Beginners and children who fly indoors crash often, and their families want a toy that survives it. They need a toy quadcopter with cage guards: four rotors, each in a light open cage that keeps the blades off walls, furniture and floor. It is flown from the maker's existing 2.4 GHz handset, in rooms that are dry in winter and damp in summer, and outdoors in calm air. Lamps must tell the pilot front from rear.

The owner takes the rechargeable battery out without tools and charges it from USB. A propeller or a motor must be replaceable with the one small cross-head screwdriver in the box, without uncovering the electronics. All rotors must stop if one is blocked or the radio signal is lost.

The buyer is a plastics toy maker with its own mould shop and a hand assembly line. Its presses don't dependably fill walls much under 0.7 mm, and its moulds take two side slides at most.

| Item | Target or limit |
|---|---|
| Yearly volume | 100,000 |
| Size over the guards, ready to fly | at most 270 x 270 x 125 mm |
| Flying mass, with battery | at most 135 g |
| Supply | 3.7 V nominal |
| Mean power in mixed flying | 18 W |
| Flight on one charge | 10 minutes (0.17 h) |
| Full thrust at half charge | at least 1.3 times the weight |
| Level landing, blades untouched | 1.5 m/s |
| Sideways push on one guard, blades untouched | 2 N |
| Blocked rotor to all rotors off | within 0.5 s |

# The design

## What four small rotors must lift

Mass drives everything. I set a budget of 105 g, but the pieces as drawn add up to nearer 120 g, so I size the drives for 120 g. That is 1.18 N of weight, or 0.30 N for each rotor in a hover. A reserve of 1.3 asks for 0.38 N each at half charge. I aim for 0.45 N, because the wash on the arms takes about 5%.

The other load cases are knocks. A level landing at 1.5 m/s brings 0.5 x 0.12 x 1.5² = 0.135 J, or 0.034 J for each cage. A wall pushes one cage sideways with 2 N.

## Large, slow rotors, geared down

The simplest drive puts a propeller of about 55 mm straight on a coreless motor. Ideal hover power rises as the diameter falls: 93/55 is 1.7 times that of a 93 mm rotor. My estimated 15 W in a hover would become some 25 W, or 22 W with the gear loss saved. Both exceed 18 W.

A 93 mm propeller straight on the motor fails too. It needs 4.2 mN m at full thrust, and an 8.5 x 20 mm motor draws about 2 A for each mN m, so some 8 A each.

So each motor drives a 93 mm propeller through one spur stage, 11 teeth to 46, 4.18:1. At 88% efficiency the motor gives 4.2 / (4.18 x 0.88) = 1.14 mN m, at about 2.2 A. With the cell at 3.85 V, its own drop, the leads and the winding leave 3.85 - 0.48 - 0.15 - 0.79 = 2.4 V. At 60,000 rpm for 3.7 V that is about 39,000 rpm, or 9,400 at the rotor. The 0.45 N at that speed is an estimate to be tested.

## A cage that can still take off

A cage that keeps fingers out needs rods about every 12 mm. Around a 333 mm ring that makes 28 rods, or 14 hoops. At 1.26 g a hoop, four such cages take 71 g. The craft would weigh about 186 g, and 1.8 N of thrust lifts 183 g.

I use one horizontal ring and one upright hoop for each rotor, both of 2.3 mm PP rod. The ring's inner face is about 5 mm outside the blade tips. The hoops are also the landing gear and hold the belly 15.7 mm off the floor, so there are no legs to carry.

Both rings on one side are a single moulding, tied by two arcs. Each ring stands on two spokes and a post, nearly evenly spaced round it. A spoke is 3 mm thick through its knee, where a landing bends it most, tapers to 2.1 mm at the ring, and passes 4 mm under the blade tips. Rotors on a 135 mm square leave 27 mm between neighbouring rings and make the craft 243 mm wide.

## Keeping a 0.3 module mesh in plastic

The gear centres are 8.6 mm. If the shells held the motor and the rotor shaft separately, their shrinkage and fit would open or jam the mesh. One small carrier therefore holds the motor and both rotor bushes. It is acetal, because nylon swells in damp rooms and would loosen the motor.

The 2 mm shaft runs in two oil-filled bronze bushes, 9.4 mm apart. At full thrust the tooth load puts about 0.9 N on the lower one: 0.2 N/mm² at 1 m/s, light for sintered bronze. Lift passes from the propeller's cross screw to the shaft, its head and the gear's hub, which bears on the lower bush. A loose aluminium collar under the propeller leaves 0.4 mm of end play in all.

## A body that opens where it wears

Two shells with hollow arms are stiff for their mass. An upper shell reaching over the pods would save four pieces, but a motor change would then uncover the electronics. Instead, each pod has its own cap, split from the upper shell 30 mm inboard of the rotor. A tongue of the upper shell lies under the cap, and the cap's screw boss drops through its eye, so the joint carries bending. A cup below each pod covers the gears.

The shells, caps and guards are PP, which is light and tough. Shell walls are 0.75 mm, just above what the presses fill.

The motor stands in a tower on the cap. Propeller wash enters at the tower's top and windows, passes the can through a 0.4 mm gap and leaves by two slots under the arm.

## Cell, hatch and board

Ten minutes at 18 W takes 3 Wh. A 1,200 mAh cell holds 4.4 Wh, which leaves room for ageing. It lies in a central bay, pressed by a foam pad onto an ABS hatch with a moulded spring latch. The connector lifts out on its leads to be parted by hand.

The flight board, 0.8 mm FR4 with its parts soldered on, sits over the bay on four posts. It carries the controller, inertial sensor, radio with a 31 mm quarter-wave aerial, and motor stages. Each motor is held to 3 A. If one stays there for 0.3 s, all four stop. Four motors at the limit draw 12 A, under the 15 A fuse.

Two motor leads and two lamp leads run through each arm under moulded hooks. No lead crosses a rotor or the hatch hinge. Two blue and two red lamps mark the ends.

## Tools for the volume

At 100,000 a year all the plastic pieces but the die-cut foam pad are injection moulded. The lower shell, pod cap and hatch take two slides each, the propellers one. Rotor shaft, hinge pin and collar are cold headed; the knurls are then rolled and the shaft is cross-drilled. Motors with pinions, bushes, cell, charging lead, switch, lamps, connectors and screws are bought.

## Building and repairing

Each drive is built on its carrier and lowered into its pod; the 14.4 mm gear passes a 15.2 mm hole in the arm's floor. Then come the board, leads, upper shell, caps and cups. The cell and hatch go in from below. Guard frames, propellers and hoops come last.

A propeller comes off with one cross screw. A motor takes longer: the guard frame spans two rotors and sits on both caps, so that side's hoops and propellers come off first, then the frame, then the cap.

## Against the brief

- **Volume:** the processes suit 100,000 a year; mould cavities and hours on the hand line have to be worked out.
- **Size:** met, 243.3 x 243.3 x 109.3 mm against 270 x 270 x 125 mm.
- **Mass:** 105 g budgeted, about 120 g expected. Both are under 135 g; to be weighed.
- **Supply:** met, one 3.7 V cell.
- **Mean power:** about 15 W in a hover; 18 W in mixed flying to be tested.
- **Flight time:** 4.44 Wh / 18 W = 14.8 minutes by calculation; to be tested. Constant full throttle at 8.8 A would give only about 8.
- **Thrust:** 1.8 / 1.18 = 1.52, less 5% makes 1.45; to be tested. It sinks as the cell drains.
- **Surviving crashes:** not shown yet. Repeated drops and flights into walls have to be tried, and whatever breaks made stronger.
- **Landing:** contact is estimated at 1.7 m/s; to be tested.
- **Side push:** contact is estimated at 2.2 to 3.2 N; to be tested. This is the thinnest margin; if it falls short, the rings and spokes must be made thicker. In harder knocks the blades touch.
- **Blocked rotor:** set to 0.3 s; to be tested. Below about a third of full throttle a blocked motor doesn't reach its limit, as 3 A x 0.43 ohm takes 1.3 V of the cell's 3.85 V. There the firmware must compare current with throttle instead. The limit may fall as low as 2.6 A, close to the 2.45 A of full throttle on a fresh cell, so each board's current reading must be calibrated.
- **Lost signal:** left to firmware; to be tested. The craft's only switch is in its tail. Reaching it brings a hand near the rear blades, so a watchdog with its own clock resets the controller if the program hangs for 0.1 s. Resistors at the motor stages' gates then hold the motors off, and they stay off until the throttle has been at zero. This too is to be tested.
- **Handset, calm outdoor air and damp rooms:** to be tested, once the buyer has supplied the handset's radio protocol.
- **USB charging:** planned with a bought lead in the box, as nothing in the craft charges the cell. The lead isn't in the model yet and has to be chosen. It needs a USB plug, a single-cell lithium charger that ends at 4.2 V, and a socket for the cell's plug. At 0.45 A, within the 0.5 A of a plain USB port, 1.2 Ah takes 2.7 hours, or about three with the slower end of the charge.
- **Front and rear lamps:** blue in front and red behind. Their domes stand 1.3 mm out of the arms' floors; 1.5 mm higher, the tips would end 0.2 mm inside and be hidden from the side. A rib of the upper shell keeps each lamp from being pushed in. They still shine mostly downward, and the arms hide them from a pilot looking down on the craft, so a light guide must bring some of their light to the arms' tops. How well they show from the side is to be tested.
- **Battery without tools:** met by layout; the latch's 5 N is to be tested.
- **Repairs with one screwdriver:** the layout allows them, though a motor change is slow. One driver's fit in three sizes of screw, and its reach to the propeller's screw just under the guard ring, are to be tested; the screws must be ordered with one size of recess.
- **Wall and slide limits:** met, with shell walls of 0.75 mm and ribs of 0.7 mm against about 0.7 mm, and at most two slides in a mould.

The cage keeps walls and broad furniture off the blades, but not fingers or thin edges. Safety for fingers and eyes is therefore not met yet. The blades must be of a softer plastic that bends away from a finger or an eye. Its grade and the blades' thickness have to be worked out in trials at full speed, as softness may cost thrust and clearance over the spokes. The model that follows still has blades of plain PP, and they hold up its release.

Will the buyer accept that thin edges of furniture reach the blades, or prefer more rods, at a cost in mass and thrust?

design.py (build123d, millimetres) builds the pieces and their assembly, and ends with product, the parts list, where each made piece names the folder of its shop programs. Its other words: bodies: what moves as one, the first standing still; joins: how the copies of a body hold; joints: a tree, each at 0 in the pose drawn; after: joints that move first; holds_by: the pair that keeps a setting, or hand, or load; lifted: off the floor for this move; stops: copies that meet at the end of a range; couples: gears, screws, belts and cables; cables: drawn only; order: each copy with the way it comes from, and how far; show: about six seconds of the product at work; limbs: a latch, tab or flap that bends as part of its piece; yearly: how many are made in a year; spec: the ratings, loads, sizes and flows of such a product; drives: what moves each axis; balances: it walks, flies, swims or balances; tolerances: datums, sizes and fits that matter, by piece. Part 1 of 2:

FILE: design.py
"""Toy quadcopter: moulded shells, four geared coreless drives, ring-and-hoop guards."""
import functools
import math

from build123d import *


# Heights are measured from the seam between the red and the white shell. The nose points to -y.
# An arm's sizes are measured from its rotor's axis, with +x pointing away from the body.
ROTOR_PITCH = 135
ARM_LENGTH = ROTOR_PITCH / math.sqrt(2)
ARM_ANGLES = (225, 315, 45, 135)
ROTORS = ("front left", "front right", "rear right", "rear left")
HANDS = (1, -1, 1, -1)  # 1 turns anticlockwise, seen from above
BLADE_ANGLES = (311, 37, 313, 43)
WALL, RIB, DRAFT, PLAY, CLEAR = 0.75, 0.7, 0.7, 0.1, 0.2  # the shells are thin-walled PP, light and tough

# Body: half of the plan at the seam; then (height, inset at the sides, at the nose, at the tail)
PLAN = [(0, -52.3), (6, -52.2), (10.5, -51.8), (13.5, -50.5), (15.5, -47.7), (17.5, -42.5), (20.3, -25), (21.5, 0), (20.8, 25), (19, 42), (16.5, 49), (12.5, 52.7), (7, 53.8), (0, 54)]
BELLY_Z = -16.5
CANOPY = [(0, 0, 0, 0), (7, 1, 0.7, 0.7), (14, 3, 2.2, 2.2), (22, 6.5, 5.5, 5.5)]
BELLY = [(0, 0, 0, 0), (-8, 1.2, 3.2, 2.2), (BELLY_Z, 3.5, 10, 6.5)]
CROWN_Z, CROWN_Y, CROWN_LONG_R, CROWN_CROSS_R = 20.5, 1, 135, 50
SHOULDER_R, CHINE_R, ROOT_R = 4.5, 3.5, 2
FLUTE_INNER = [(11, -45), (13.5, -10), (13, 30)]
FLUTE_OUTER = [(11, -45), (14.2, -35), (16, -12), (15.9, 8), (13, 30)]
FLUTE_DEPTH, FLUTE_BACKING = 0.5, [(10, -46), (12.5, -15), (12, 31), (19, 31), (19, -46)]
VENT_D, VENT_X, VENT_Y, VENT_PITCH, VENTS = 1.2, 21.5, 17, 3, 3

# Arms: (x, half width, height above the seam)
ARM = [(-84, 12.6, 9), (-70, 12, 8.8), (-53, 10.7, 8.4), (-30, 8.8, 7.4), (-20, 8.2, 6.8), (-12, 8.6, 6.3), (-4, 10.2, 6)]
ARM_FLOOR, ARM_CHINE, CAP_SEAM, SEAM_GAP, LIP = -6.2, 4, -30, 0.1, 1.5
ARM_RIBS, RIB_TOP, HORN_TOP, TIE_W = (-58, -43.5), -0.5, 1.2, 6.4
HOOK_Y, HOOK_L, HOOK_MOUTH, HOOK_Z, HOOK_WINDOW, WIRE_Z = 4.2, 2.2, 1.1, -1.4, 1.6, -2.1
OUTLET_X, OUTLET_Y, OUTLET_W = (-19, -14), 4.3, 2  # the motor's cooling air leaves here
PIP_D, PIP_H, PIP_X, PIP_R = 1.6, 0.4, -30, 8  # marks the clockwise propellers and their arms

# Pods
POD_R, POD_LEAN, POD_SHOULDER, POD_TOP_R, POD_TOP, POD_EDGE = 12.2, 0.3, 4.3, 10.2, 6.5, 1
TOWER_D, TOWER_TOP, TOWER_EDGE, WIRE_WAY = 10.8, 18, 1.2, 1.1
FLARE_X, FLARE_R, FLARE_Z, INLET_D, INLET_L = -11.6, (5.2, 3.4), (4.5, 9), 3, 1.5
WINDOW_W, WINDOW_H, WINDOW_Z, WINDOW_ANGLES = 2.8, 4.5, 12.8, (135, 225)
LUG_X, LUG_D, LUG_TOP, LOW_LUG_D, LOW_LUG_Z = 13.6, 3.6, 4.2, 4.6, -4.5
CUP_R, CUP_Z, CUP_EDGE, CUP_WALL = 10.9, -12.8, 4.5, 0.8
BLISTER_D, BLISTER_Z, EAR_D, EAR_H = 7, -11, 5.5, 2.4
CUP_PIN_R, CUP_PIN_ANGLE, PIN_D, GEAR_HOLE_D, PINION_HOLE_D = 9.3, 45, 1.5, 15.2, 5

# Tapping screws: (diameter, length, head diameter, head height)
SHELL_SCREW, SMALL_SCREW, PROP_SCREW, GUARD_SCREW = (1.7, 6, 3.2, 1.4), (1.4, 4, 2.7, 1.2), (1.2, 5, 2.3, 1), (1.7, 7, 4.6, 1.5)
PILOT, SCREW_PLAY, SEAT, NEST = 0.8, 0.3, 1.2, 1
BOSS_D, SMALL_BOSS_D, WELL_D, SMALL_WELL_D, WELL_BOSS_D = 3.4, 3, 3.6, 2.9, 5.2
BODY_SCREWS = [(side * x, y) for x, y in ((9, -39.5), (11, 42.5)) for side in (-1, 1)]
BODY_JOINT_Z, BODY_PILOT_TOP = 6, 11.3
ARM_SCREW_X, CAP_SCREW_X, CAP_SCREW_Y, CUP_SCREW_X, CUP_BOSS_TOP = ARM_RIBS[1], -24, -1.6, -16.5, -1.5
ARM_SCREWS = [(ARM_SCREW_X, 0), (CAP_SCREW_X, CAP_SCREW_Y)]

# Drive: 8520 coreless motor, its stock pinion of 11 teeth on 46, neither shifted; sintered bushes 2 x 4 x 2
MODULE, PINION_TEETH, GEAR_TEETH, BACKLASH, PRESSURE_ANGLE = 0.3, 11, 46, 0.03, 20
RATIO = GEAR_TEETH / PINION_TEETH
MOTOR_X = -(MODULE * (PINION_TEETH + GEAR_TEETH) / 2 + 0.05)
MOTOR_D, MOTOR_L, MOTOR_SHAFT_D, MOTOR_SHAFT_L, MOTOR_GRIP = 8.5, 20, 1, 4.8, 0.1
TERMINAL_X, TERMINAL_H, STOP_GAP = 2.6, 1.3, 0.25  # the can meets the cap's stops while the leads are still clear of its roof
CARRIER_Z, CARRIER_PLATE, SLEEVE_D, SLEEVE_TOP, SLEEVE_SLOT, TUBE_D = ARM_FLOOR + WALL, 0.8, 10.1, 3, 3, 5.6
WING_Y, WING_W, WING_RISE = 9.3, 3, 2.8
CARRIER_TOP, MOTOR_Z = POD_TOP - WALL - CLEAR, CARRIER_Z + CARRIER_PLATE
BUSH_D, BUSH_BORE, BUSH_L, BUSH_GRIP, BUSH_PROUD = 4, 2, 2, 0.1, 0.2
MOTOR_SEAT_LIMITS, BUSH_SEAT_LIMITS = [-0.06, 0.03], [-0.01, 0.06]  # under and over the size as drawn
KNURL_LIMITS, KNURL_SEAT_LIMITS = [-0.03, 0.04], [-0.05, 0.04]  # of a knurl's crests, and of the moulded bore that they cut into
END_PLAY = 0.2  # at each end, between the gear's hub and the loose collar under the screwed propeller
GEAR_TOP, GEAR_HUB_D, GEAR_HUB_L, GEAR_W, GEAR_DROP, GEAR_BORE = CARRIER_Z - BUSH_PROUD - END_PLAY, 4.4, 4.5, 2.2, 1, 2
GEAR_RIM_D, GEAR_WEB, GEAR_HOLES, GEAR_HOLE, GEAR_HOLE_R = 11.4, 1, 6, 2.2, 4
PINION_TOP, PINION_W = MOTOR_Z - 1, 3.8
SHAFT_D, SHAFT_L, SHAFT_HEAD_D, SHAFT_HEAD_H, KNURL_D, KNURL_L = BUSH_BORE - 0.03, 31.5, 3.2, 0.8, 2.1, 4
SHAFT_Z = GEAR_TOP - GEAR_HUB_L
COLLAR_D, COLLAR_L, COLLAR_BORE, COLLAR_Z = 4, 4.6, 2.1, CARRIER_TOP + BUSH_PROUD + END_PLAY

# Propeller: blade sections (radius, leading edge y and z, trailing edge y and z, thickness, camber)
PROP_Z, HUB_D, HUB_H, HUB_BORE, DIMPLE_D, DIMPLE_DEPTH, CROSS_Z, CROSS_SEAT = COLLAR_Z + COLLAR_L, 5.6, 16.3, 2.1, 3, 4, 19.4, 2.3
BLADE = [(0, 2.1, 14.9, -2.1, 14.9, 1.6, 0), (13.5, 4, 15.4, -10.8, 9.4, 1.2, 0.8), (45.5, 3.7, 15.9, -5.8, 13.3, 0.9, 0.5), (46.5, 2.7, 15.8, -4.8, 13.8, 0.9, 0.35)]
BLADE_EDGE = 0.75  # blunt enough to fill in the mould

# Guards
RING_R, HOOP_R, ROD_D, RING_Z, LINK_R, LINK_D = 53, 53.5, 2.3, 22.5, 37, 2
SPOKE_D, SPOKE_TIP_D, SPOKE_ANGLE, SPOKE_KNEE, SPOKE_BEND, SPOKE_HEEL, HEEL_BEND = 3, 2.1, 59, 29, 20, (51.3, 20.5), 4
SADDLE_R, SADDLE_BORE_R, SADDLE_H, SADDLE_ANGLE, GUARD_SCREW_X = 8.6, 3.1, 3.2, 80, 5.5
SPOKE_Z, GUARD_BOSS_Z = POD_TOP + SADDLE_H / 2, 1.5
POST_X, PEG_Y, PEG_D, PEG_Z, POST_WEB, POST_FOOT = -52.5, 2.3, 2.8, 3.2, 1.2, 8.6
CLIP_D, CLIP_L, CLIP_BORE, CLIP_MOUTH, BEAD_D, BEAD_L = 4.5, 6, 2.45, 1.6, 3.2, 1.2
SEAM = HOOP_R + ROD_D / 2 - RING_Z  # the craft stands on its hoops

# Battery bay and hatch: 102550 cell
CELL_W, CELL_L, CELL_H = 25, 52, 10
BAY_W, BAY_FRONT, BAY_REAR, BAY_ROOF, POCKET_ROOF = 26, -30.5, 36, -2.3, 0.9
STOP_Y, STOP_W, STOP_Z, RAMP_L, RAMP_ENDS = CELL_L / 2 + 0.3, 8, -7, 4.5, (-13, -14.5)
HATCH_WALL, HATCH_ROOT, HATCH_TAPER, HATCH_LAP, RAIL_X, HATCH_OVERTRAVEL = 1.1, 2, (4, 24), 1, 8, 0.4
FLOOR_Z, CELL_Z = BELLY_Z + HATCH_WALL, BELLY_Z + HATCH_ROOT
FOAM_W, FOAM_L, FOAM_H, FOAM_R, FOAM_GRIP, FOAM_RIM = 16, 16, 3, 2, 0.4, 1.4  # soft polyurethane at its free thickness; the cell squeezes it by a quarter
ROOF_WINDOW_W, ROOF_WINDOWS, LEAD_WINDOW = 16, ((-18, -9.5), (9.5, 23)), (-12.5, -7.6, -29.5, -20)
HINGE_R, HINGE_PIN_D, HINGE_PIN_L, HINGE_BORE, KNUCKLE_W, HATCH_GAP, HATCH_SWING = 2, 1.5, 32, 1.7, 8, 0.2, 95
HINGE_HOLES, HINGE_KNURL_D, HINGE_KNURL_L = (1.65, 1.6), 1.7, 2.8
HINGE_Y, HINGE_Z = BAY_FRONT + HINGE_R + HATCH_GAP, BELLY_Z + HINGE_R
LATCH_W, LATCH_T, LATCH_Y, LATCH_R, LATCH_TOP, LATCH_SPLAY, LATCH_SWING = 9, 1.6, 39.7, 2.5, -4.5, 0.7, 8
BARB, BARB_H, BARB_GAP, CATCH_Y, CATCH_Z, CATCH_T = 0.8, 3.2, 0.05, 43.1, -12.4, 1
RECESS_W, TAB_Z = 12, BELLY_Z + 0.3

# Electrics
BOARD_W, BOARD_FRONT, BOARD_REAR, BOARD_T, BOARD_Z, TONGUE_W, TONGUE_Y, BOARD_R, BOARD_HOLE = 28, -33, 22, 0.8, 2, 8, 30, 1.5, 1.6
BOARD_SCREWS = [(side * x, y) for x, y in ((5.5, -23.2), (11.6, 5.8)) for side in (-1, 1)]
LAMP_SOCKET_Y, MOTOR_PADS_AT, POWER_PADS_AT, PAD_PITCH = 11.6, (12.2, 17.8), (-10.2, -28), 3
SOCKET, PLUG, PLUG_OUT, PLUG_PITCH, PLUG_GRIP = (5, 6, 3.6), (6, 4.6, 2.4), 2, 1.5, 0.03  # two-pin connector, 1.5 mm pitch
MOTOR_SOCKET_AT, CRADLE_X, CRADLE_T, CRADLE_GRIP = (-23, 3.1, -0.5), -26.3, 1.2, 0.08
POWER_SOCKET, POWER_PLUG, POWER_OUT, POWER_PITCH = (7, 8, 4.4), (9, 6.6, 3.2), 4, 3  # two-pin battery connector, 3 mm pitch
POWER_Y, POWER_Z, TAPE = 33.3, (BAY_ROOF + CELL_Z + CELL_H) / 2, (4, 5, 1.9)
LAMP_X, LAMP_Z, LED_GRIP = -35, -2.3, 0.06  # the lamps' domes stand out of the arms' floors
LED_D, LED_FLANGE_D, LED_FLANGE_H, LED_H, LED_LEAD, LED_PITCH = 3, 3.8, 1, 5.2, 4, 2.5  # T-1 lamp
SWITCH, SWITCH_Y, SWITCH_TRAVEL, KNOB, KNOB_L, SWITCH_PINS, SWITCH_PIN_L = (8.6, 3.6, 3.7), 50.4, 2, 1.5, 4, 2.5, 3  # SS12D00 slide switch
MOTOR_WIRE, ARM_WIRE, SIGNAL_WIRE, POWER_WIRE, POWER_LEAD_X = 0.8, 1, 0.6, 1.6, 11.1  # 28, 26, 30 and 20 AWG
AERIAL_AT, AERIAL_D, AERIAL_L, AERIAL_RISE = (0, 20), 0.8, 31, 5

ARMS = [Rot(0, 0, a) * Pos(ARM_LENGTH, 0, 0) for a in ARM_ANGLES]
BASE = (Align.CENTER, Align.CENTER, Align.MIN)
SLOPE = math.tan(math.radians(DRAFT))


# ---------------------------------------------------------------- moulding features

def boss(d, tip, root, x=0, y=0):
    """A drafted pin, boss or cored hole: d across at the height tip, wider toward root."""
    way = Plane((x, y, tip), z_dir=(0, 0, root - tip))
    return Solid.make_cone(d / 2, d / 2 + SLOPE * abs(root - tip), abs(root - tip), way)


def rib(x0, x1, y0, y1, tip, root):
    """A drafted rib or pocket: x0 to x1 by y0 to y1 at the height tip, wider toward root."""
    x0, x1, y0, y1 = *sorted((x0, x1)), *sorted((y0, y1))
    rims = [Wire.make_polygon([(x0 - g, y0 - g, z), (x1 + g, y0 - g, z), (x1 + g, y1 + g, z), (x0 - g, y1 + g, z)])
            for z, g in ((tip, 0), (root, SLOPE * abs(root - tip)))]
    return Solid.make_loft(rims, ruled=True)


def dowel(d, root, tip, x=0, y=0):
    """A moulded locating pin with a lead-in."""
    return Pos(x, y) * turned([(0, root), (d / 2, root), (d / 2 - 0.02, tip - 0.3), (d / 2 - 0.25, tip), (0, tip)])


def oval(x0, x1, d, tip, root, round_off=0):
    """A drafted boss with round ends about x0 and x1: d wide at the height tip, where its edge may be rounded."""
    with BuildPart() as part:
        for z, width in ((tip, d), (root, d + 2 * SLOPE * abs(root - tip))):
            with BuildSketch(Plane.XY.offset(z)):
                SlotCenterPoint(((x0 + x1) / 2, 0), (x1, 0), width)
        loft(ruled=True)
        if round_off:
            fillet(part.faces().sort_by(Axis.Z)[-1 if tip > root else 0].edges(), round_off)
    return part.part


def turned(outline, corners=()):
    """A body of revolution about z from its (radius, height) outline; corners: (point's number, fillet radius)."""
    with BuildPart() as part:
        with BuildSketch(Plane.XZ) as half:
            Polygon(*outline, align=None)
            for k, radius in corners:
                fillet(half.vertices().sort_by_distance((*outline[k], 0))[0], radius)
        revolve(axis=Axis.Z)
    return part.part


def pin(d, start, end):
    """A plain cylinder from one point to another."""
    way = Vector(end) - Vector(start)
    return Solid.make_cylinder(d / 2, way.length, Plane(start, z_dir=way))


def on_arms(*shapes):
    return [arm * shape for arm in ARMS for shape in shapes]


def pilot(screw, mouth, end, x=0, y=0):
    """The cored hole that a tapping screw cuts its thread in, from the height of its mouth, with a lead-in, to that of its end."""
    depth, way = abs(end - mouth), math.copysign(1, end - mouth)
    r = screw[0] * PILOT / 2 + 0.02
    outline = [(0, -0.5), (r + 0.25, -0.5), (r + 0.25, 0), (r, 0.3), (r - SLOPE * depth, depth), (0, depth)]
    return Pos(x, y, mouth) * turned([(a, way * b) for a, b in outline])


# ---------------------------------------------------------------- the skin (wall > 0 gives the room inside)

def contour(z, side, nose, tail, wall):
    half, long = max(x for x, y in PLAN), max(y for x, y in PLAN)
    right = [(x * (1 - (side + wall) / half), y * (1 - ((nose if y < 0 else tail) + 1.1 * wall) / long), z) for x, y in PLAN]
    return Wire([Edge.make_spline(right + [(-x, y, z) for x, y, z in right[-2::-1]], tangents=[(1, 0, 0)] * 2, scale=False)])


@functools.cache
def canopy(wall=0):
    with BuildPart() as part:
        with BuildSketch(Plane.XY.offset(CROWN_Z - CROWN_LONG_R)):
            with Locations((0, CROWN_Y + CROWN_LONG_R - CROWN_CROSS_R)):
                Circle(CROWN_CROSS_R - wall)
            with Locations((0, CROWN_Y + CROWN_LONG_R)):
                Rectangle(CROWN_CROSS_R, CROWN_CROSS_R, mode=Mode.INTERSECT)
        revolve(axis=Axis((0, CROWN_Y, CROWN_Z - CROWN_LONG_R), (1, 0, 0)), revolution_arc=180)
        add(Solid.make_loft([contour(*row, 1.05 * wall) for row in CANOPY]), mode=Mode.INTERSECT)
        fillet(part.faces().sort_by(Axis.Z)[-1].edges(), SHOULDER_R - wall)
    return part.part


@functools.cache
def belly(wall=0):
    with BuildPart() as part:
        add(Solid.make_loft([contour(max(z, BELLY_Z + wall), *insets, 1.12 * wall) for z, *insets in BELLY]))
        fillet(part.faces().sort_by(Axis.Z)[0].edges(), CHINE_R - wall)
    return part.part


def arch(x, w, h):
    side = [(w, 0), (0.93 * w, 0.7 * h), (0.62 * w, 1.15 * h)]
    crown = Edge.make_bezier(*[(x, -y, z) for y, z in side], (x, 0, 1.02 * h), *[(x, y, z) for y, z in side[::-1]])
    return Wire([crown, Edge.make_line((x, w, 0), (x, -w, 0))])


def trough(x, w, z, chine):
    side = [(w, 0), (w - 0.15 * chine, 0.9 * z), (w - 0.35 * chine, 0.95 * z), (w - chine, z)]
    return Wire([Edge.make_bezier(*[(x, -y, h) for y, h in side]), Edge.make_line((x, chine - w, z), (x, w - chine, z)),
                 Edge.make_bezier(*[(x, y, h) for y, h in side[::-1]]), Edge.make_line((x, w, 0), (x, -w, 0))])


def lofted(sections):
    """A smooth loft whose level faces are true planes."""
    faces = Solid.make_loft(sections).faces()
    return Solid(Shell([Face(f.outer_wire()) if f.bounding_box().size.Z < 0.001 else f for f in faces])).fix()


@functools.cache
def arm_top(wall=0):
    return lofted([arch(x, w - 1.05 * wall, h - 1.08 * wall) for x, w, h in ARM])


@functools.cache
def arm_bottom(wall=0):
    return lofted([trough(x, w - 1.05 * wall, ARM_FLOOR + wall, ARM_CHINE - wall) for x, w, h in ARM])


def arm_size(x):
    """The arm's half width and height at x."""
    a, b = next(pair for pair in zip(ARM, ARM[1:]) if x <= pair[1][0])
    return [u + (v - u) * (x - a[0]) / (b[0] - a[0]) for u, v in zip(a[1:], b[1:])]


def arm_stretch(wall, x0, x1):
    """The length of the arm's top between two drafted cuts."""
    return arm_top(wall) & rib(x0, x1, -20, 20, 12, -1)


def pod_top(wall=0):
    r = POD_R - wall
    return turned([(0, 0), (r, 0), (r - POD_LEAN, POD_SHOULDER - 0.4 * wall), (POD_TOP_R - 0.4 * wall, POD_TOP - wall), (0, POD_TOP - wall)],
                  [(2, POD_EDGE - wall), (3, POD_EDGE - wall)])


def pod_band(wall=0):
    r = POD_R - wall
    return turned([(0, 0), (r, 0), (r - POD_LEAN, ARM_FLOOR + wall), (0, ARM_FLOOR + wall)], [] if wall else [(2, 0.6)])


def tower(wall=0):
    """The motor's housing. Its foot flares toward the body, and leads the motor's wires in as the cap comes down."""
    flare = turned([(0, FLARE_Z[0] - wall), *[(r - 1.1 * wall, z) for r, z in zip(FLARE_R, (FLARE_Z[0] - wall, FLARE_Z[1]))], (0, FLARE_Z[1])])
    return oval(MOTOR_X - WIRE_WAY, MOTOR_X, TOWER_D - 2 * wall, TOWER_TOP - wall, POD_SHOULDER - 1.3 - wall, TOWER_EDGE - wall) + Pos(FLARE_X, 0) * flare


# ---------------------------------------------------------------- shells

def flutes():
    """The two slender recesses along the shoulders."""
    with BuildPart() as part:
        with BuildSketch(Plane.XY.offset(POST_FOOT)):
            with BuildLine():
                ThreePointArc(*FLUTE_INNER)
                Spline(*FLUTE_OUTER)
            make_face()
            mirror(about=Plane.YZ)
        extrude(amount=CROWN_Z)
        add(Pos(0, 0, -FLUTE_DEPTH) * canopy(), mode=Mode.SUBTRACT)
    return part.part


def flute_backing():
    """Keeps the wall's thickness under the flutes."""
    with BuildPart() as part:
        with BuildSketch(Plane.XY.offset(POST_FOOT)):
            Polygon(*FLUTE_BACKING, align=None)
            mirror(about=Plane.YZ)
        extrude(amount=CROWN_Z, dir=(0, 0, 1))
        add(Pos(0, 0, -FLUTE_DEPTH) * canopy(WALL), mode=Mode.SUBTRACT)
    return part.part


def peg_holes(more=0):
    return [boss(PEG_D + CLEAR + more, PEG_Z - more / 2, POST_FOOT + 1, POST_X, y) for y in (-PEG_Y, PEG_Y)]


def make_upper_shell():
    shell_end = CAP_SEAM - SEAM_GAP - 12 * SLOPE
    with BuildPart() as room:
        add(canopy(WALL))
        add(flute_backing(), mode=Mode.SUBTRACT)
        add(on_arms(arm_stretch(WALL, ARM[0][0] - 1, CAP_SEAM - LIP) + arm_stretch(2 * WALL + CLEAR, CAP_SEAM - 2 * LIP, CAP_SCREW_X + TIE_W)))
        add([boss(BOSS_D, BODY_JOINT_Z, CROWN_Z, x, y) for x, y in BODY_SCREWS], mode=Mode.SUBTRACT)
        add(rib(-WALL / 2, WALL / 2, SWITCH_Y - SWITCH[1] / 2, PLAN[-1][1], SWITCH[2] / 2 + CLEAR, CROWN_Z), mode=Mode.SUBTRACT)  # holds the switch down
        sockets = Pos(POST_X, 0, 0) * Rot(0, 0, 90) * oval(-PEG_Y, PEG_Y, PEG_D + CLEAR + 2 * WALL, PEG_Z - WALL, POST_FOOT)
        lamp_stop = rib(LAMP_X + 0.6, LAMP_X + 0.6 + RIB, -LED_FLANGE_D / 2, LED_FLANGE_D / 2, LAMP_Z + CLEAR, POST_FOOT)
        add(on_arms(boss(BOSS_D, -1, POST_FOOT, ARM_SCREW_X), sockets, lamp_stop), mode=Mode.SUBTRACT)
    with BuildPart() as tie:  # lies under the pod cap, whose boss drops through its eye, and carries the arm's bending across the seam
        add([rib(CAP_SEAM - LIP, CAP_SEAM + LIP, -20, 20, 12, -1), Pos(0, CAP_SCREW_Y) * oval(CAP_SEAM + LIP, CAP_SCREW_X + 0.3, TIE_W, 12, -1)])
        add(arm_top(WALL + CLEAR), mode=Mode.INTERSECT)
        add(boss(BOSS_D + 2 * CLEAR, 0, POST_FOOT, CAP_SCREW_X, CAP_SCREW_Y), mode=Mode.SUBTRACT)
    with BuildPart() as part:
        add(canopy())
        add(flutes(), mode=Mode.SUBTRACT)
        add(on_arms(arm_stretch(0, ARM[0][0] - 1, shell_end)))
        spans = [(e, e.bounding_box()) for e in part.edges()]
        fillet([e for e, box in spans if box.min.Z < 3 < box.max.Z < POST_FOOT + 0.5 and 15 < abs(e.center().X) < 23 and abs(e.center().Y) < 38], ROOT_R)  # the arms' roots
        add(on_arms(tie.part))
        add(on_arms(rib(LAMP_X + 0.6, LAMP_X + 0.6 + RIB, -LED_FLANGE_D / 2, LED_FLANGE_D / 2, LAMP_Z + CLEAR, WALL / 2)))  # the lamps' stops reach down past the seam
        add(room.part, mode=Mode.SUBTRACT)
        add(on_arms(*peg_holes(), pilot(SHELL_SCREW, 0, arm_size(ARM_SCREW_X)[1] - 1.2 * WALL, ARM_SCREW_X)), mode=Mode.SUBTRACT)
        add(on_arms(boss(SMALL_SCREW[0] + SCREW_PLAY, PEG_Z - 2 * WALL, PEG_Z + 1, POST_X, PEG_Y)), mode=Mode.SUBTRACT)  # a screw draws the guard's post down
        add([pilot(SHELL_SCREW, BODY_JOINT_Z, BODY_PILOT_TOP, x, y) for x, y in BODY_SCREWS], mode=Mode.SUBTRACT)
        add(knob_slot(1), mode=Mode.SUBTRACT)
        add([boss(VENT_D, PEG_Z, POST_FOOT + 3, side * VENT_X, VENT_Y + VENT_PITCH * (k - (VENTS - 1) / 2)) for side in (-1, 1) for k in range(VENTS)], mode=Mode.SUBTRACT)
    return part.part


def knob_slot(side):
    half = (KNOB + SWITCH_TRAVEL) / 2 + 2 * CLEAR
    return rib(-half, half, SWITCH_Y + SWITCH[1] / 2, PLAN[-1][1] + 1, side * (KNOB / 2 + 2 * CLEAR), -side)


def bay(wall=0):
    """The battery's room, open to the belly, with a higher pocket behind the cell for the connector."""
    half = BAY_W / 2 - 0.15 + wall
    room = rib(-half, half, BAY_FRONT + CLEAR - wall, BAY_REAR - CLEAR + wall, POCKET_ROOF + wall, BELLY_Z - 1)
    return room - rib(-BAY_W, BAY_W, 2 * BAY_FRONT, STOP_Y + WALL + PLAY - wall, BAY_ROOF + wall, POCKET_ROOF + 2)


def cell_stop(end, roof):
    """The plate at one end of the cell, and two ramps that lead the cell onto its seat, from the roof down to the height end."""
    with BuildPart() as part:
        add([rib(x - RIB / 2, x + RIB / 2, STOP_Y + PLAY, STOP_Y + RAMP_L - PLAY, end, roof) for x in (RIB - STOP_W / 2, STOP_W / 2 - RIB)])
        with BuildSketch(Plane.YZ):
            Polygon((STOP_Y, STOP_Z + 0.5), (STOP_Y + RAMP_L - RIB, end), (STOP_Y + RAMP_L - RIB, end - 1), (0, end - 1), (0, STOP_Z + 0.5), align=None)
        extrude(amount=STOP_W, both=True, mode=Mode.SUBTRACT)
        add(rib(-STOP_W / 2, STOP_W / 2, STOP_Y, STOP_Y + RIB, STOP_Z + 0.5, BAY_ROOF + WALL / 2))
    return part.part


def foam_rim():
    """The rim on the bay's roof that the foam pad is squeezed into."""
    with BuildPart() as part:
        for wall, taper, mode in ((RIB, DRAFT, Mode.ADD), (0, -DRAFT, Mode.SUBTRACT)):
            with BuildSketch(Plane.XY.offset(BAY_ROOF + WALL / 2).reverse()):
                RectangleRounded(FOAM_W - FOAM_GRIP + 2 * wall, FOAM_L - FOAM_GRIP + 2 * wall, FOAM_R + wall)
            extrude(amount=FOAM_RIM + WALL / 2, taper=taper, mode=mode)
    return part.part


def hatch_seat(wall=0):
    """The rebate for the hatch's end, deep enough for the barb to pass its catch."""
    half = BAY_W / 2 + 0.1 + wall
    return rib(-half, half, BAY_REAR - 2, BAY_REAR + HATCH_LAP + HATCH_GAP + wall, FLOOR_Z + HATCH_OVERTRAVEL + wall, BELLY_Z - 1)


def latch_recess(wall=0):
    """The hollow in the tail, in which the latch's tab lies sunk and a finger reaches it. Its ceiling is the catch."""
    half = RECESS_W / 2 + wall
    return rib(-half, half, BAY_REAR + HATCH_LAP - wall, PLAN[-1][1], CATCH_Z - CATCH_T * (1 - wall / WALL), BELLY_Z - 1)


def screw_wells(more=0):
    """The counterbores that the shell screws sit in."""
    body = [boss(WELL_D + more, BODY_JOINT_Z - SEAT + more / 2, BELLY_Z - 1, x, y) for x, y in BODY_SCREWS]
    arms = [boss(WELL_D + more, -SEAT + more / 2, ARM_FLOOR - 1, x, y) for x, y in ARM_SCREWS]
    return body + on_arms(*arms, boss(SMALL_WELL_D + more, -SEAT + more / 2, LOW_LUG_Z - 0.5, LUG_X))


def nest():
    """The rim on a screw well, in which the upper boss is located."""
    bore = BOSS_D / 2 + CLEAR
    return turned([(bore, 0), (WELL_BOSS_D / 2, 0), (WELL_BOSS_D / 2 - 0.02, NEST), (bore + 0.3, NEST), (bore + 0.01, NEST - 0.3)])


def arm_rib(x):
    """A cross rib with two mouths, through which the leads are pressed under its hooks."""
    w = arm_size(x)[0]
    with BuildPart() as part:
        add(rib(x - RIB / 2, x + RIB / 2, -w - 1, w + 1, RIB_TOP, ARM_FLOOR))
        for side in (-1, 1):
            add(rib(x - 2, x + 2, side * (HOOK_Y + HOOK_L), side * (HOOK_Y + HOOK_L + HOOK_MOUTH), WIRE_Z - 1, NEST), mode=Mode.SUBTRACT)
    return part.part


def hook_windows():
    """The openings in an arm's floor through which the undersides of its four wire hooks are moulded."""
    return [rib(x - HOOK_WINDOW / 2, x + HOOK_WINDOW / 2, side * HOOK_Y, side * (HOOK_Y + HOOK_L), HOOK_Z, ARM_FLOOR - 1) for x in ARM_RIBS for side in (-1, 1)]


def socket_cradle():
    """A forked rib that pinches the motor's socket until the pod cap shuts it in."""
    x, y, z = MOTOR_SOCKET_AT
    half = (SOCKET[2] - CRADLE_GRIP) / 2
    with BuildPart() as part:
        add(rib(CRADLE_X - CRADLE_T / 2, CRADLE_X + CRADLE_T / 2, CAP_SCREW_Y, arm_size(x)[0] + 1, RIB_TOP, ARM_FLOOR))
        with BuildSketch(Plane.YZ.offset(CRADLE_X)), Locations((y, 0)):
            jaw = [(half, z - SOCKET[1] / 2), (half, RIB_TOP - 0.4), (half + 0.4, RIB_TOP + PLAY)]
            Polygon(*jaw, *[(-a, b) for a, b in jaw[::-1]], align=None)
        extrude(amount=CRADLE_T, both=True, mode=Mode.SUBTRACT)
    return part.part


def lamp_seat():
    """The bore that an LED is pressed into, with a lead-in."""
    r, top = (LED_D - LED_GRIP) / 2, LAMP_Z - LED_FLANGE_H
    return Pos(LAMP_X, 0) * turned([(0, ARM_FLOOR - 1), (r, ARM_FLOOR - 1), (r, top - 0.3), (r + 0.2, top), (r + 0.2, 0), (0, 0)])


def hinge_holes(reach):
    return [pin(d, (side * (BAY_W / 2 - 0.5), HINGE_Y, HINGE_Z), (side * reach, HINGE_Y, HINGE_Z)) for side, d in zip((-1, 1), HINGE_HOLES)]


def make_lower_shell():
    floor = ARM_FLOOR + WALL
    with BuildPart() as arm_room:
        add([arm_bottom(WALL), pod_band(WALL)])
        add([*map(arm_rib, ARM_RIBS), socket_cradle(), boss(LED_D + 2 * WALL, LAMP_Z - LED_FLANGE_H, ARM_FLOOR, LAMP_X)], mode=Mode.SUBTRACT)
        add([boss(WELL_BOSS_D, 0, ARM_FLOOR, x, y) for x, y in ARM_SCREWS], mode=Mode.SUBTRACT)
        add([boss(SMALL_BOSS_D, CUP_BOSS_TOP, ARM_FLOOR, CUP_SCREW_X), boss(SMALL_WELL_D + 2 * WALL, RIB_TOP, ARM_FLOOR, POST_X, PEG_Y)], mode=Mode.SUBTRACT)
        add([Rot(0, 0, turn) * oval(WING_Y, POD_R, WING_W, floor + WING_RISE, ARM_FLOOR) for turn in (-90, 90)], mode=Mode.SUBTRACT)  # the carrier's seats
    with BuildPart() as arm:
        add([arm_bottom(), pod_band(), boss(LOW_LUG_D, LOW_LUG_Z, 0, LUG_X)])
    with BuildPart() as room:
        add(belly(WALL))
        add(on_arms(arm_room.part))
        add([bay(WALL), hatch_seat(WALL), latch_recess(WALL)], mode=Mode.SUBTRACT)
        add([boss(WELL_BOSS_D, BODY_JOINT_Z, BELLY_Z, x, y) for x, y in BODY_SCREWS], mode=Mode.SUBTRACT)
        add([rib(side * (BAY_W / 2 + 0.5), side * 20, HINGE_Y - 1.7, HINGE_Y + 1.7, HINGE_Z + 2, BELLY_Z) for side in (-1, 1)], mode=Mode.SUBTRACT)  # hinge bearings
        back, tail, half = SWITCH_Y - SWITCH[1] / 2 - PLAY, PLAN[-1][1], SWITCH[0] / 2 + PLAY  # the switch's cradle
        add([rib(-half - RIB + PLAY, half + RIB - PLAY, back - RIB, back, RIB_TOP, BELLY_Z), rib(-RIB / 2, RIB / 2, back - RIB / 2, tail, -SWITCH[2] / 2, BELLY_Z)], mode=Mode.SUBTRACT)
        add([rib(side * half, side * (half + RIB), back - RIB / 2, tail, RIB_TOP + PLAY, BELLY_Z) for side in (-1, 1)], mode=Mode.SUBTRACT)
    with BuildPart() as part:
        add(bay(WALL))
        split(bisect_by=Plane.XY.offset(RIB_TOP))  # the connector's pocket rises past the seam
        add(belly())
        add(on_arms(arm.part))
        add(room.part, mode=Mode.SUBTRACT)
        add([bay(), hatch_seat(), latch_recess()], mode=Mode.SUBTRACT)
        add(rib(-LATCH_W / 2 - 0.3, LATCH_W / 2 + 0.3, BAY_REAR + HATCH_LAP - PLAY, CATCH_Y, CATCH_Z + PLAY, BELLY_Z - 1), mode=Mode.SUBTRACT)
        add([Rot(0, 0, turn) * cell_stop(end, roof + WALL / 2) for turn, end, roof in zip((180, 0), RAMP_ENDS, (BAY_ROOF, POCKET_ROOF))])
        add(foam_rim())
        add([place * boss(PIP_D, ARM_FLOOR - PIP_H, ARM_FLOOR + WALL / 2, PIP_X) for place, hand in zip(ARMS, HANDS) if hand < 0])
        add([boss(SMALL_BOSS_D, BOARD_Z, BAY_ROOF + WALL / 2, x, y) for x, y in BOARD_SCREWS])
        add([boss(WELL_BOSS_D, BODY_JOINT_Z, 0, x, y) for x, y in BODY_SCREWS])
        add([Pos(x, y, BODY_JOINT_Z) * nest() for x, y in BODY_SCREWS] + on_arms(*[Pos(x, y) * nest() for x, y in ARM_SCREWS]))
        horns = [rib(x - RIB / 2, x + RIB / 2, side * (arm_size(x)[0] - 2.1), side * (arm_size(x)[0] - 1.2), HORN_TOP, RIB_TOP - 0.2) for x in ARM_RIBS for side in (-1, 1)]
        add(on_arms(*horns))
        add(screw_wells(), mode=Mode.SUBTRACT)
        add([boss(SHELL_SCREW[0] + SCREW_PLAY, BODY_JOINT_Z - SEAT - 1, BODY_JOINT_Z + NEST, x, y) for x, y in BODY_SCREWS], mode=Mode.SUBTRACT)
        add([pilot(SMALL_SCREW, BOARD_Z, BAY_ROOF + WALL, x, y) for x, y in BOARD_SCREWS], mode=Mode.SUBTRACT)
        holes = [boss(SHELL_SCREW[0] + SCREW_PLAY, -SEAT - 1, NEST, x, y) for x, y in ARM_SCREWS] + [boss(SMALL_SCREW[0] + SCREW_PLAY, -SEAT - 1, NEST, LUG_X)]
        holes += [boss(d, ARM_FLOOR - 1, floor + 0.5, x, y) for d, x, y in [(GEAR_HOLE_D, 0, 0), *[(PIN_D + CLEAR, x, y) for x, y in cup_pins()]]]
        holes += [boss(SMALL_WELL_D, 0, ARM_FLOOR - 1, POST_X, PEG_Y), *[pilot(SMALL_SCREW, floor + WING_RISE, ARM_FLOOR - 0.5, 0, y) for y in (-WING_Y, WING_Y)]]
        add(on_arms(*holes, pilot(SMALL_SCREW, ARM_FLOOR, CUP_BOSS_TOP - WALL, CUP_SCREW_X)), mode=Mode.SUBTRACT)
        outlets = [Pos(0, y) * oval(*OUTLET_X, OUTLET_W, ARM_FLOOR - 1, WIRE_Z) for y in (-OUTLET_Y, OUTLET_Y)]
        add(on_arms(boss(PINION_HOLE_D, ARM_FLOOR - 1, floor + 0.5, MOTOR_X), lamp_seat(), *outlets, *hook_windows()), mode=Mode.SUBTRACT)
        add(rib(*LEAD_WINDOW, BAY_ROOF - 1, 0), mode=Mode.SUBTRACT)  # the battery's socket is threaded through here
        add([rib(-ROOF_WINDOW_W / 2, ROOF_WINDOW_W / 2, *span, BAY_ROOF - 1, 0) for span in ROOF_WINDOWS], mode=Mode.SUBTRACT)  # they air the cell
        add([knob_slot(-1), *hinge_holes(20)], mode=Mode.SUBTRACT)
    return part.part


def tower_windows(reach):
    with BuildPart() as part:
        for angle in WINDOW_ANGLES:
            way = Vector(1, 0, 0).rotate(Axis.Z, angle)
            with BuildSketch(Plane(Vector(MOTOR_X - WIRE_WAY, 0, WINDOW_Z) + way * 3.5, x_dir=(0, 0, 1), z_dir=way)):
                SlotOverall(WINDOW_H, WINDOW_W)
        extrude(amount=reach)
    return part.part.solids()


def make_pod_cap():
    """Lifts off by itself, and bares the motor and its plug."""
    start = CAP_SEAM + SEAM_GAP + 12 * SLOPE
    with BuildPart() as room:
        add([arm_stretch(WALL, CAP_SEAM - LIP, 0), pod_top(WALL), tower(WALL)])
        add([boss(BOSS_D, -1, POD_TOP + 0.5, CAP_SCREW_X, CAP_SCREW_Y), boss(BOSS_D, GUARD_BOSS_Z, POD_TOP, GUARD_SCREW_X)], mode=Mode.SUBTRACT)
        add([rib(MOTOR_X - RIB / 2, MOTOR_X + RIB / 2, side * 2.5, side * TOWER_D / 2, MOTOR_Z + MOTOR_L + STOP_GAP, TOWER_TOP) for side in (-1, 1)], mode=Mode.SUBTRACT)  # motor stops
        y, z = MOTOR_SOCKET_AT[1:]
        add(rib(CRADLE_X - RIB / 2, CRADLE_X + RIB / 2, y - RIB, y + SOCKET[2] / 2, z + SOCKET[1] / 2 + CLEAR, POST_FOOT), mode=Mode.SUBTRACT)  # keeps the motor's socket in its fork
    with BuildPart() as part:
        add([arm_stretch(0, start, 0), pod_top(), tower()])
        add(oval(POD_R - WALL, LUG_X, LUG_D, LUG_TOP, 0, 0.6))
        add(room.part, mode=Mode.SUBTRACT)
        add([pilot(SHELL_SCREW, 0, arm_size(CAP_SCREW_X)[1] - 1.6 * WALL, CAP_SCREW_X, CAP_SCREW_Y), pilot(SMALL_SCREW, 0, LUG_TOP - 0.8, LUG_X), pilot(GUARD_SCREW, POD_TOP, GUARD_BOSS_Z - 0.4, GUARD_SCREW_X)], mode=Mode.SUBTRACT)
        add(boss(COLLAR_D + 1, POD_TOP + 1, CARRIER_TOP - 1), mode=Mode.SUBTRACT)
        add(oval(MOTOR_X - INLET_L, MOTOR_X, INLET_D, TOWER_TOP + 1, TOWER_TOP - 2), mode=Mode.SUBTRACT)  # takes in the propeller's wash, over the motor's terminal
        add(tower_windows(3), mode=Mode.SUBTRACT)
    return part.part


def cup_pins():
    return [(CUP_PIN_R * math.cos(math.radians(CUP_PIN_ANGLE)), side * CUP_PIN_R * math.sin(math.radians(CUP_PIN_ANGLE))) for side in (-1, 1)]


def cup_body(wall=0):
    r = CUP_R - wall
    with BuildPart() as part:
        add(turned([(0, 0), (r, 0), (r - 0.5, CUP_Z - ARM_FLOOR + wall), (0, CUP_Z - ARM_FLOOR + wall)], [(2, CUP_EDGE - wall)]))
        add(oval(MOTOR_X, MOTOR_X + 4, BLISTER_D - 2 * wall, BLISTER_Z - ARM_FLOOR + wall, 0, 1.5 - wall))  # clears the pinion
    return part.part


def make_pod_cup():
    with BuildPart() as room:
        add(cup_body(CUP_WALL))
        add([boss(PIN_D + 0.9, 0.5, CUP_Z, x, y) for x, y in cup_pins()], mode=Mode.SUBTRACT)
    with BuildPart() as part:
        add([cup_body(), oval(CUP_SCREW_X, MOTOR_X, EAR_D, -EAR_H, 0)])
        add(room.part, mode=Mode.SUBTRACT)
        add([dowel(PIN_D, 0, 1.5, x, y) for x, y in cup_pins()])
        add([boss(SMALL_SCREW[0] + SCREW_PLAY, -EAR_H, 1, CUP_SCREW_X), boss(SMALL_WELL_D, -SEAT, -EAR_H - 1, CUP_SCREW_X)], mode=Mode.SUBTRACT)
    return part.part


def knuckle_bores(reach):
    return [Rot(0, side * 90, 0) * boss(HINGE_BORE, BAY_W / 2 - HATCH_GAP - KNUCKLE_W, reach) for side in (-1, 1)]


def make_hatch():
    half, length, floor = BAY_W / 2 - HATCH_GAP, BAY_REAR + HATCH_LAP - HINGE_Y, -HINGE_R
    y, top, plate, pocket = LATCH_Y - HINGE_Y, LATCH_TOP - HINGE_Z, floor + HATCH_WALL, POWER_Y - HINGE_Y
    inner, outer = y - LATCH_R, y + LATCH_R
    with BuildPart() as part:
        with BuildSketch(Plane.YZ):
            Circle(HINGE_R)
            Polygon((0, floor), (length, floor), (length, plate), (HATCH_TAPER[1], plate), (HATCH_TAPER[0], floor + HATCH_ROOT), (0, floor + HATCH_ROOT), align=None)
        extrude(amount=half, both=True)
        add([rib(x - HATCH_WALL / 2, x + HATCH_WALL / 2, HATCH_TAPER[0] + 1, BAY_REAR - HINGE_Y - 1, floor + HATCH_ROOT, floor + HATCH_WALL / 2) for x in (-RAIL_X, RAIL_X)])  # the cell lies on these
        add(rib(-STOP_W / 2, STOP_W / 2, pocket - HATCH_WALL / 2, pocket + HATCH_WALL / 2, POWER_Z - POWER_SOCKET[1] / 2 - HATCH_OVERTRAVEL - HINGE_Z, floor + HATCH_WALL / 2))  # keeps the connector in its pocket
        Box(2 * (half - KNUCKLE_W), 3 * HINGE_R, HINGE_R + 1, align=BASE, mode=Mode.SUBTRACT)
        add(pin(HINGE_BORE, (-half, 0, 0), (half, 0, 0)), mode=Mode.SUBTRACT)
        add(knuckle_bores(BAY_W), mode=Mode.SUBTRACT)
        with BuildSketch(Plane.YZ):  # the U spring with its barb and sunk tab: 5 N free it
            lean, barb_z, barb_y, leg, tab = 0.12, CATCH_Z + BARB_GAP - HINGE_Z, CATCH_Y + BARB - HINGE_Y, outer + LATCH_SPLAY, TAB_Z - HINGE_Z
            with BuildLine():
                Polyline((inner, top), (inner - lean, plate), (length - 1, plate), (length - 1, floor), (inner + LATCH_T - lean, floor), (inner + LATCH_T, top))
                ThreePointArc((inner + LATCH_T, top), (y, top + LATCH_R - LATCH_T), (outer - LATCH_T, top))
                Polyline((outer - LATCH_T, top), (leg - LATCH_T, barb_z), (leg - LATCH_T + lean, tab), (leg - lean, tab), (leg, barb_z), (barb_y, barb_z),
                         (barb_y, barb_z + 0.4), (outer + LATCH_SPLAY / 2, barb_z + BARB_H), (outer, top))
                ThreePointArc((outer, top), (y, top + LATCH_R), (inner, top))
            make_face()
        extrude(amount=LATCH_W / 2, both=True)
    return part.part


def hinge_pin_outline():
    r, knurl, start = HINGE_PIN_D / 2, HINGE_KNURL_D / 2, HINGE_PIN_L - HINGE_KNURL_L
    return [(0, 0), (r - 0.3, 0), (r, 0.3), (r, start), (knurl, start + 0.3), (knurl, HINGE_PIN_L), (0, HINGE_PIN_L)]


def make_hinge_pin():  # its knurled end bites into the lower shell
    return turned(hinge_pin_outline())


# ---------------------------------------------------------------- drive

def make_carrier():
    top, sleeve = CARRIER_TOP - CARRIER_Z, SLEEVE_TOP - CARRIER_Z
    seat, waist, depth = (BUSH_D - BUSH_GRIP) / 2, BUSH_D / 2 - 0.5, BUSH_L - BUSH_PROUD
    bore = (MOTOR_D - MOTOR_GRIP) / 2
    with BuildPart() as part:
        add([boss(TUBE_D - 0.2, top, 0), boss(SLEEVE_D - 0.1, sleeve, 0, MOTOR_X), rib(MOTOR_X / 2, -waist, -1.5, 1.5, sleeve - 0.5, 0)])
        add(Rot(0, 0, 90) * oval(-WING_Y, WING_Y, WING_W, WING_RISE + CARRIER_PLATE, WING_RISE))
        with BuildSketch(Plane.YZ):  # webs of the two wings: their ends locate the carrier between its seats
            end = WING_Y - WING_W / 2 - CLEAR
            Polygon((0, 0), (end, 0), (end, WING_RISE + CARRIER_PLATE), (TUBE_D / 2 - 0.5, top - 3), (0, top - 3), align=None)
            mirror(about=Plane.YZ)
        extrude(amount=CARRIER_PLATE / 2, both=True)
        add(turned([(0, 0), (seat + 0.25, 0), (seat, 0.3), (seat, depth), (waist, depth), (waist + 0.07, top - depth), (seat, top - depth), (seat, top - 0.3), (seat + 0.25, top), (0, top)]), mode=Mode.SUBTRACT)
        add(Pos(MOTOR_X, 0) * turned([(0, 0), (PINION_HOLE_D / 2, 0), (PINION_HOLE_D / 2, CARRIER_PLATE), (bore, CARRIER_PLATE), (bore, sleeve - 0.8), (bore + 0.3, sleeve), (0, sleeve)]), mode=Mode.SUBTRACT)
        add(rib(MOTOR_X - SLEEVE_D, MOTOR_X, -SLEEVE_SLOT / 2, SLEEVE_SLOT / 2, sleeve - 3, sleeve + 1), mode=Mode.SUBTRACT)  # way for the motor's leads
        add([boss(SMALL_SCREW[0] + CLEAR, WING_RISE - 0.5, WING_RISE + 2 * CARRIER_PLATE, 0, y) for y in (-WING_Y, WING_Y)], mode=Mode.SUBTRACT)
    return part.part


def teeth(count):
    """The outline of an involute spur gear with a tooth on +x."""
    pitch = MODULE * count / 2
    base, root, tip = pitch * math.cos(math.radians(PRESSURE_ANGLE)), pitch - 1.25 * MODULE, pitch + MODULE
    involute = lambda r: math.tan(a := math.acos(min(base / r, 1))) - a
    thick = MODULE * math.pi / 2 - BACKLASH
    half = lambda r: thick / 2 / pitch + involute(pitch) - involute(r)
    start, edges = max(base, root), []
    for k in range(count):
        at = lambda r, side, n=k: (r * math.cos(t := 2 * math.pi * n / count + side * half(r)), r * math.sin(t))
        for side in (-1, 1):
            edges.append(Edge.make_three_point_arc(at(start, side), at((start + tip) / 2, side), at(tip, side)))
            if root < start:
                edges.append(Edge.make_line(at(root, side), at(start, side)))
        edges += [Edge.make_line(at(tip, -1), at(tip, 1)), Edge.make_line(at(root, 1), at(root, -1, k + 1))]
    return Face(Wire(edges))


def make_main_gear():
    low = GEAR_HUB_L - GEAR_DROP - GEAR_W
    with BuildPart() as part:
        with BuildSketch(Plane.XY.offset(low)):
            add(teeth(GEAR_TEETH), rotation=180 + 180 / GEAR_TEETH)
            Circle(GEAR_RIM_D / 2, mode=Mode.SUBTRACT)
        extrude(amount=GEAR_W)
        with BuildSketch(Plane.XY.offset(low + (GEAR_W - GEAR_WEB) / 2)):
            Circle(GEAR_RIM_D / 2)
            with PolarLocations(GEAR_HOLE_R, GEAR_HOLES):
                Circle(GEAR_HOLE / 2, mode=Mode.SUBTRACT)
        extrude(amount=GEAR_WEB)
        Cylinder(GEAR_HUB_D / 2, GEAR_HUB_L, align=BASE)
        web = part.edges().filter_by(GeomType.CIRCLE).filter_by_position(Axis.Z, low + 0.1, low + GEAR_W - 0.1)
        fillet([e for e in web if e.radius > GEAR_HOLE / 2 + 0.1], 0.3)
        add(turned([(0, 0), (GEAR_BORE / 2 + 0.3, 0), (GEAR_BORE / 2, 0.3), (GEAR_BORE / 2, GEAR_HUB_L), (0, GEAR_HUB_L)]), mode=Mode.SUBTRACT)
    return part.part


def make_rotor_shaft():
    with BuildPart() as part:
        add(turned([(0, -SHAFT_HEAD_H), (SHAFT_HEAD_D / 2, -SHAFT_HEAD_H), (SHAFT_HEAD_D / 2, 0), (KNURL_D / 2, 0), (KNURL_D / 2, KNURL_L), (SHAFT_D / 2, KNURL_L),
                    (SHAFT_D / 2, SHAFT_L - 0.3), (SHAFT_D / 2 - 0.3, SHAFT_L), (0, SHAFT_L)], [(1, 0.25)]))
        add(pin(PROP_SCREW[0] + 0.05, (0, -SHAFT_D, CROSS_Z - SHAFT_Z), (0, SHAFT_D, CROSS_Z - SHAFT_Z)), mode=Mode.SUBTRACT)
    return part.part


def make_bush():
    r, bore = BUSH_D / 2, BUSH_BORE / 2
    return turned([(bore + 0.1, 0), (r - 0.2, 0), (r, 0.2), (r, BUSH_L - 0.2), (r - 0.2, BUSH_L), (bore + 0.1, BUSH_L), (bore, BUSH_L - 0.1), (bore, 0.1)])


def make_collar():
    """A slip-on spacer: with the propeller and the cup off, shaft and gear drop out below."""
    r, bore = COLLAR_D / 2, COLLAR_BORE / 2
    return turned([(bore + 0.3, 0), (r, 0), (r, COLLAR_L - 0.2), (r - 0.2, COLLAR_L), (bore, COLLAR_L), (bore, 0.3)])


def blade_line(row):
    """Leading edge, middle and trailing edge of a section's camber line."""
    r, y0, z0, y1, z1, thick, camber = row
    return [(r, y0, z0), (r, (y0 + y1) / 2, (z0 + z1) / 2 + camber), (r, y1, z1)]


def blade_section(row):
    """A cambered section with rounded edges."""
    camber = Edge.make_spline(blade_line(row))
    rise = {t: (camber % t).cross(Vector(1, 0, 0)) * thick / 2 for t, thick in ((0, BLADE_EDGE), (0.5, row[5]), (1, BLADE_EDGE))}
    top, bottom = ([camber @ t + side * h for t, h in rise.items()] for side in (1, -1))
    nose, tail = camber @ 0 - (camber % 0) * BLADE_EDGE / 2, camber @ 1 + (camber % 1) * BLADE_EDGE / 2
    return Wire([Edge.make_spline(top), Edge.make_three_point_arc(top[2], tail, bottom[2]), Edge.make_spline(bottom[::-1]), Edge.make_three_point_arc(bottom[0], nose, top[0])])


def cross_hole(reach):
    """The propeller screw's pilot and the seat of its head."""
    z = CROSS_Z - PROP_Z
    return pin(PROP_SCREW[0] * PILOT, (0, -HUB_D / 2 - 0.1, z), (0, CROSS_SEAT, z)) + pin(PROP_SCREW[2] + 0.2, (0, CROSS_SEAT, z), (0, reach, z))

def make_propeller_a():
    """Turns anticlockwise. It bottoms on the shaft's end, which lines its cross hole up."""
    r, waist, depth = HUB_D / 2, BLADE[0][2], SHAFT_Z + SHAFT_L - PROP_Z
    blade = Solid.make_loft([blade_section(row) for row in BLADE], ruled=True)
    with BuildPart() as part:
        add(turned([(0, 0), (r - 0.2, 0), (r, waist), (r - 0.05, HUB_H), (0, HUB_H)], [(3, 0.6)]))
        with PolarLocations(0, 2):
            add(blade)
        add(turned([(0, 0), (HUB_BORE / 2 + 0.35, 0), (HUB_BORE / 2 + 0.05, 0.3), (HUB_BORE / 2 - 0.03, depth), (0, depth)]), mode=Mode.SUBTRACT)
        add([boss(DIMPLE_D, HUB_H - DIMPLE_DEPTH, HUB_H + 1), cross_hole(HUB_D)], mode=Mode.SUBTRACT)
    return part.part


def make_propeller_b():
    """Turns clockwise, and has a pip under each blade, as its arms have."""
    left = make_propeller_a()
    root, wide = (Vector(blade_line(row)[1]) for row in BLADE[:2])
    middle = root + (wide - root) * (PIP_R / wide.X)
    with BuildPart() as part:
        add(mirror(left, about=Plane.YZ, mode=Mode.PRIVATE))
        with PolarLocations(0, 2):
            add(boss(PIP_D, middle.Z - BLADE[0][5] / 2 - PIP_H, middle.Z, -PIP_R, middle.Y))
    return part.part


# ---------------------------------------------------------------- guards

def spoke_line():
    """A spoke's centre line in the XZ plane: level, then rising 4 mm clear of the blades' tips, and turning up into the ring."""
    corners = [(SADDLE_R - 2, 0, SPOKE_Z), (SPOKE_KNEE, 0, SPOKE_Z), (SPOKE_HEEL[0], 0, SPOKE_HEEL[1]), (RING_R, 0, RING_Z)]
    with BuildLine() as line:
        FilletPolyline(*corners, radius=(SPOKE_BEND, HEEL_BEND))
    return line.wire()


def spoke():
    """Of full thickness through its knee, where a landing bends it most, and tapering from there to the ring."""
    level, knee, rise, heel, end = spoke_line().edges().sort_by(Axis.X)
    section = lambda edge, t, d: Face(Wire.make_circle(d / 2, Plane(edge @ t, x_dir=(0, 1, 0), z_dir=edge % t)))
    with BuildPart() as part:
        sweep(section(level, 0, SPOKE_D), Wire([level, knee]))
        loft([section(rise, 0, SPOKE_D), section(rise, 1, SPOKE_TIP_D)])
        sweep(section(heel, 0, SPOKE_TIP_D), Wire([heel, end]))
    return part.part


def rod_arc(radius, d, start, end):
    """A round rod bent about z from one angle to another."""
    return Rot(0, 0, start) * Solid.revolve(Face(Wire.make_circle(d / 2, Plane((radius, 0, 0), x_dir=(0, 0, 1), z_dir=(0, 1, 0)))), end - start, Axis.Z)


GUARD_RINGS = [Pos(0, side * ROTOR_PITCH / 2, 0) * Rot(0, 0, side * 45) for side in (-1, 1)]


def make_guard_frame():
    """Both rings of one side, about the point midway between their rotors."""
    spokes = [Rot(0, 0, side * SPOKE_ANGLE) * spoke() for side in (-1, 1)]
    bead_angle, bead_start = math.degrees(BEAD_L / RING_R), math.degrees((CLIP_L / 2 + 2 * PLAY) / RING_R)
    with BuildPart() as cage:
        with Locations((0, 0, RING_Z)):
            Torus(RING_R, ROD_D / 2)
            add([rod_arc(RING_R, BEAD_D, a, a + bead_angle) for clip in (-90, 90) for a in (clip + bead_start, clip - bead_start - bead_angle)])
        with BuildSketch(Plane.XZ):  # the saddle on the pod cap
            with Locations(((SADDLE_R + SADDLE_BORE_R) / 2, SPOKE_Z)):
                RectangleRounded(SADDLE_R - SADDLE_BORE_R, SADDLE_H, 0.5)
        add(Rot(0, 0, -SADDLE_ANGLE) * revolve(axis=Axis.Z, revolution_arc=2 * SADDLE_ANGLE, mode=Mode.PRIVATE))
        add(spokes)
        add(boss(GUARD_SCREW[0] + SCREW_PLAY, POD_TOP - 1, POD_TOP + SADDLE_H + 1, GUARD_SCREW_X), mode=Mode.SUBTRACT)
        post = turned([(0, PEG_Z), (PEG_D / 2 - 0.15, PEG_Z), (PEG_D / 2, PEG_Z + 0.4), (PEG_D / 2 + SLOPE * (RING_Z - PEG_Z), RING_Z), (PEG_D / 2 - 0.5, RING_Z + 0.6), (0, RING_Z + 0.6)])
        add([Pos(POST_X, y) * post for y in (-PEG_Y, PEG_Y)])
        add(rib(POST_X - POST_WEB + 0.2, POST_X + 0.2, -PEG_Y, PEG_Y, POST_FOOT, RING_Z))
        add(pilot(SMALL_SCREW, PEG_Z, PEG_Z + SMALL_SCREW[1], POST_X, PEG_Y), mode=Mode.SUBTRACT)
    reach = math.sqrt((RING_R + LINK_R) ** 2 - (ROTOR_PITCH / 2) ** 2)
    spread = math.degrees(math.atan2(ROTOR_PITCH / 2, reach)) - 2
    with BuildPart() as part:
        add([ring * cage.part for ring in GUARD_RINGS])
        add([Rot(0, 0, turn) * Pos(-reach, 0, RING_Z) * rod_arc(LINK_R, LINK_D, -spread, spread) for turn in (0, 180)])
    return part.part


def make_hoop():
    with BuildPart() as part:
        Torus(HOOP_R, ROD_D / 2)
        with PolarLocations(RING_R, 2):
            Cylinder(CLIP_D / 2, CLIP_L)
        with BuildSketch():  # each clip opens inward, with a lead-in
            with PolarLocations(RING_R - 0.04, 2):
                Circle(CLIP_BORE / 2)
                Polygon((0, CLIP_MOUTH / 2), (-1.3, CLIP_MOUTH / 2), (-CLIP_D / 2 - 0.2, ROD_D / 2 + 0.1), (-CLIP_D / 2 - 0.2, -ROD_D / 2 - 0.1), (-1.3, -CLIP_MOUTH / 2), (0, -CLIP_MOUTH / 2), align=None)
        extrude(amount=CLIP_L, both=True, mode=Mode.SUBTRACT)
    return part.part


# ---------------------------------------------------------------- board, pad and bought parts

def board_outline():
    x, y, t = BOARD_W / 2, BOARD_REAR, TONGUE_W / 2
    with BuildSketch() as outline:
        Polygon((-x, BOARD_FRONT), (x, BOARD_FRONT), (x, y), (t, y), (t, TONGUE_Y), (-t, TONGUE_Y), (-t, y), (-x, y), align=None)
        fillet(outline.vertices(), BOARD_R / 2)
    return outline.sketch


def make_flight_board():
    with BuildPart() as part:
        with BuildSketch():
            add(board_outline())
            with Locations(*BOARD_SCREWS):
                Circle(BOARD_HOLE / 2, mode=Mode.SUBTRACT)
        extrude(amount=BOARD_T)
    return part.part


def make_foam_pad():
    with BuildPart() as part:
        with BuildSketch():
            RectangleRounded(FOAM_W, FOAM_L, FOAM_R)
        extrude(amount=FOAM_H)
    return part.part


def make_battery():
    with BuildPart() as part:
        Box(CELL_W, CELL_L, CELL_H, align=BASE)
        fillet(part.edges().filter_by(Axis.Y), 2)
        with Locations((CELL_W / 2, -CELL_L / 2, CELL_H / 2)):  # the leads are folded back and taped down here
            Box(*TAPE[:2], CELL_H / 2 + TAPE[2], align=(Align.MAX, Align.MIN, Align.MIN))
    return part.part
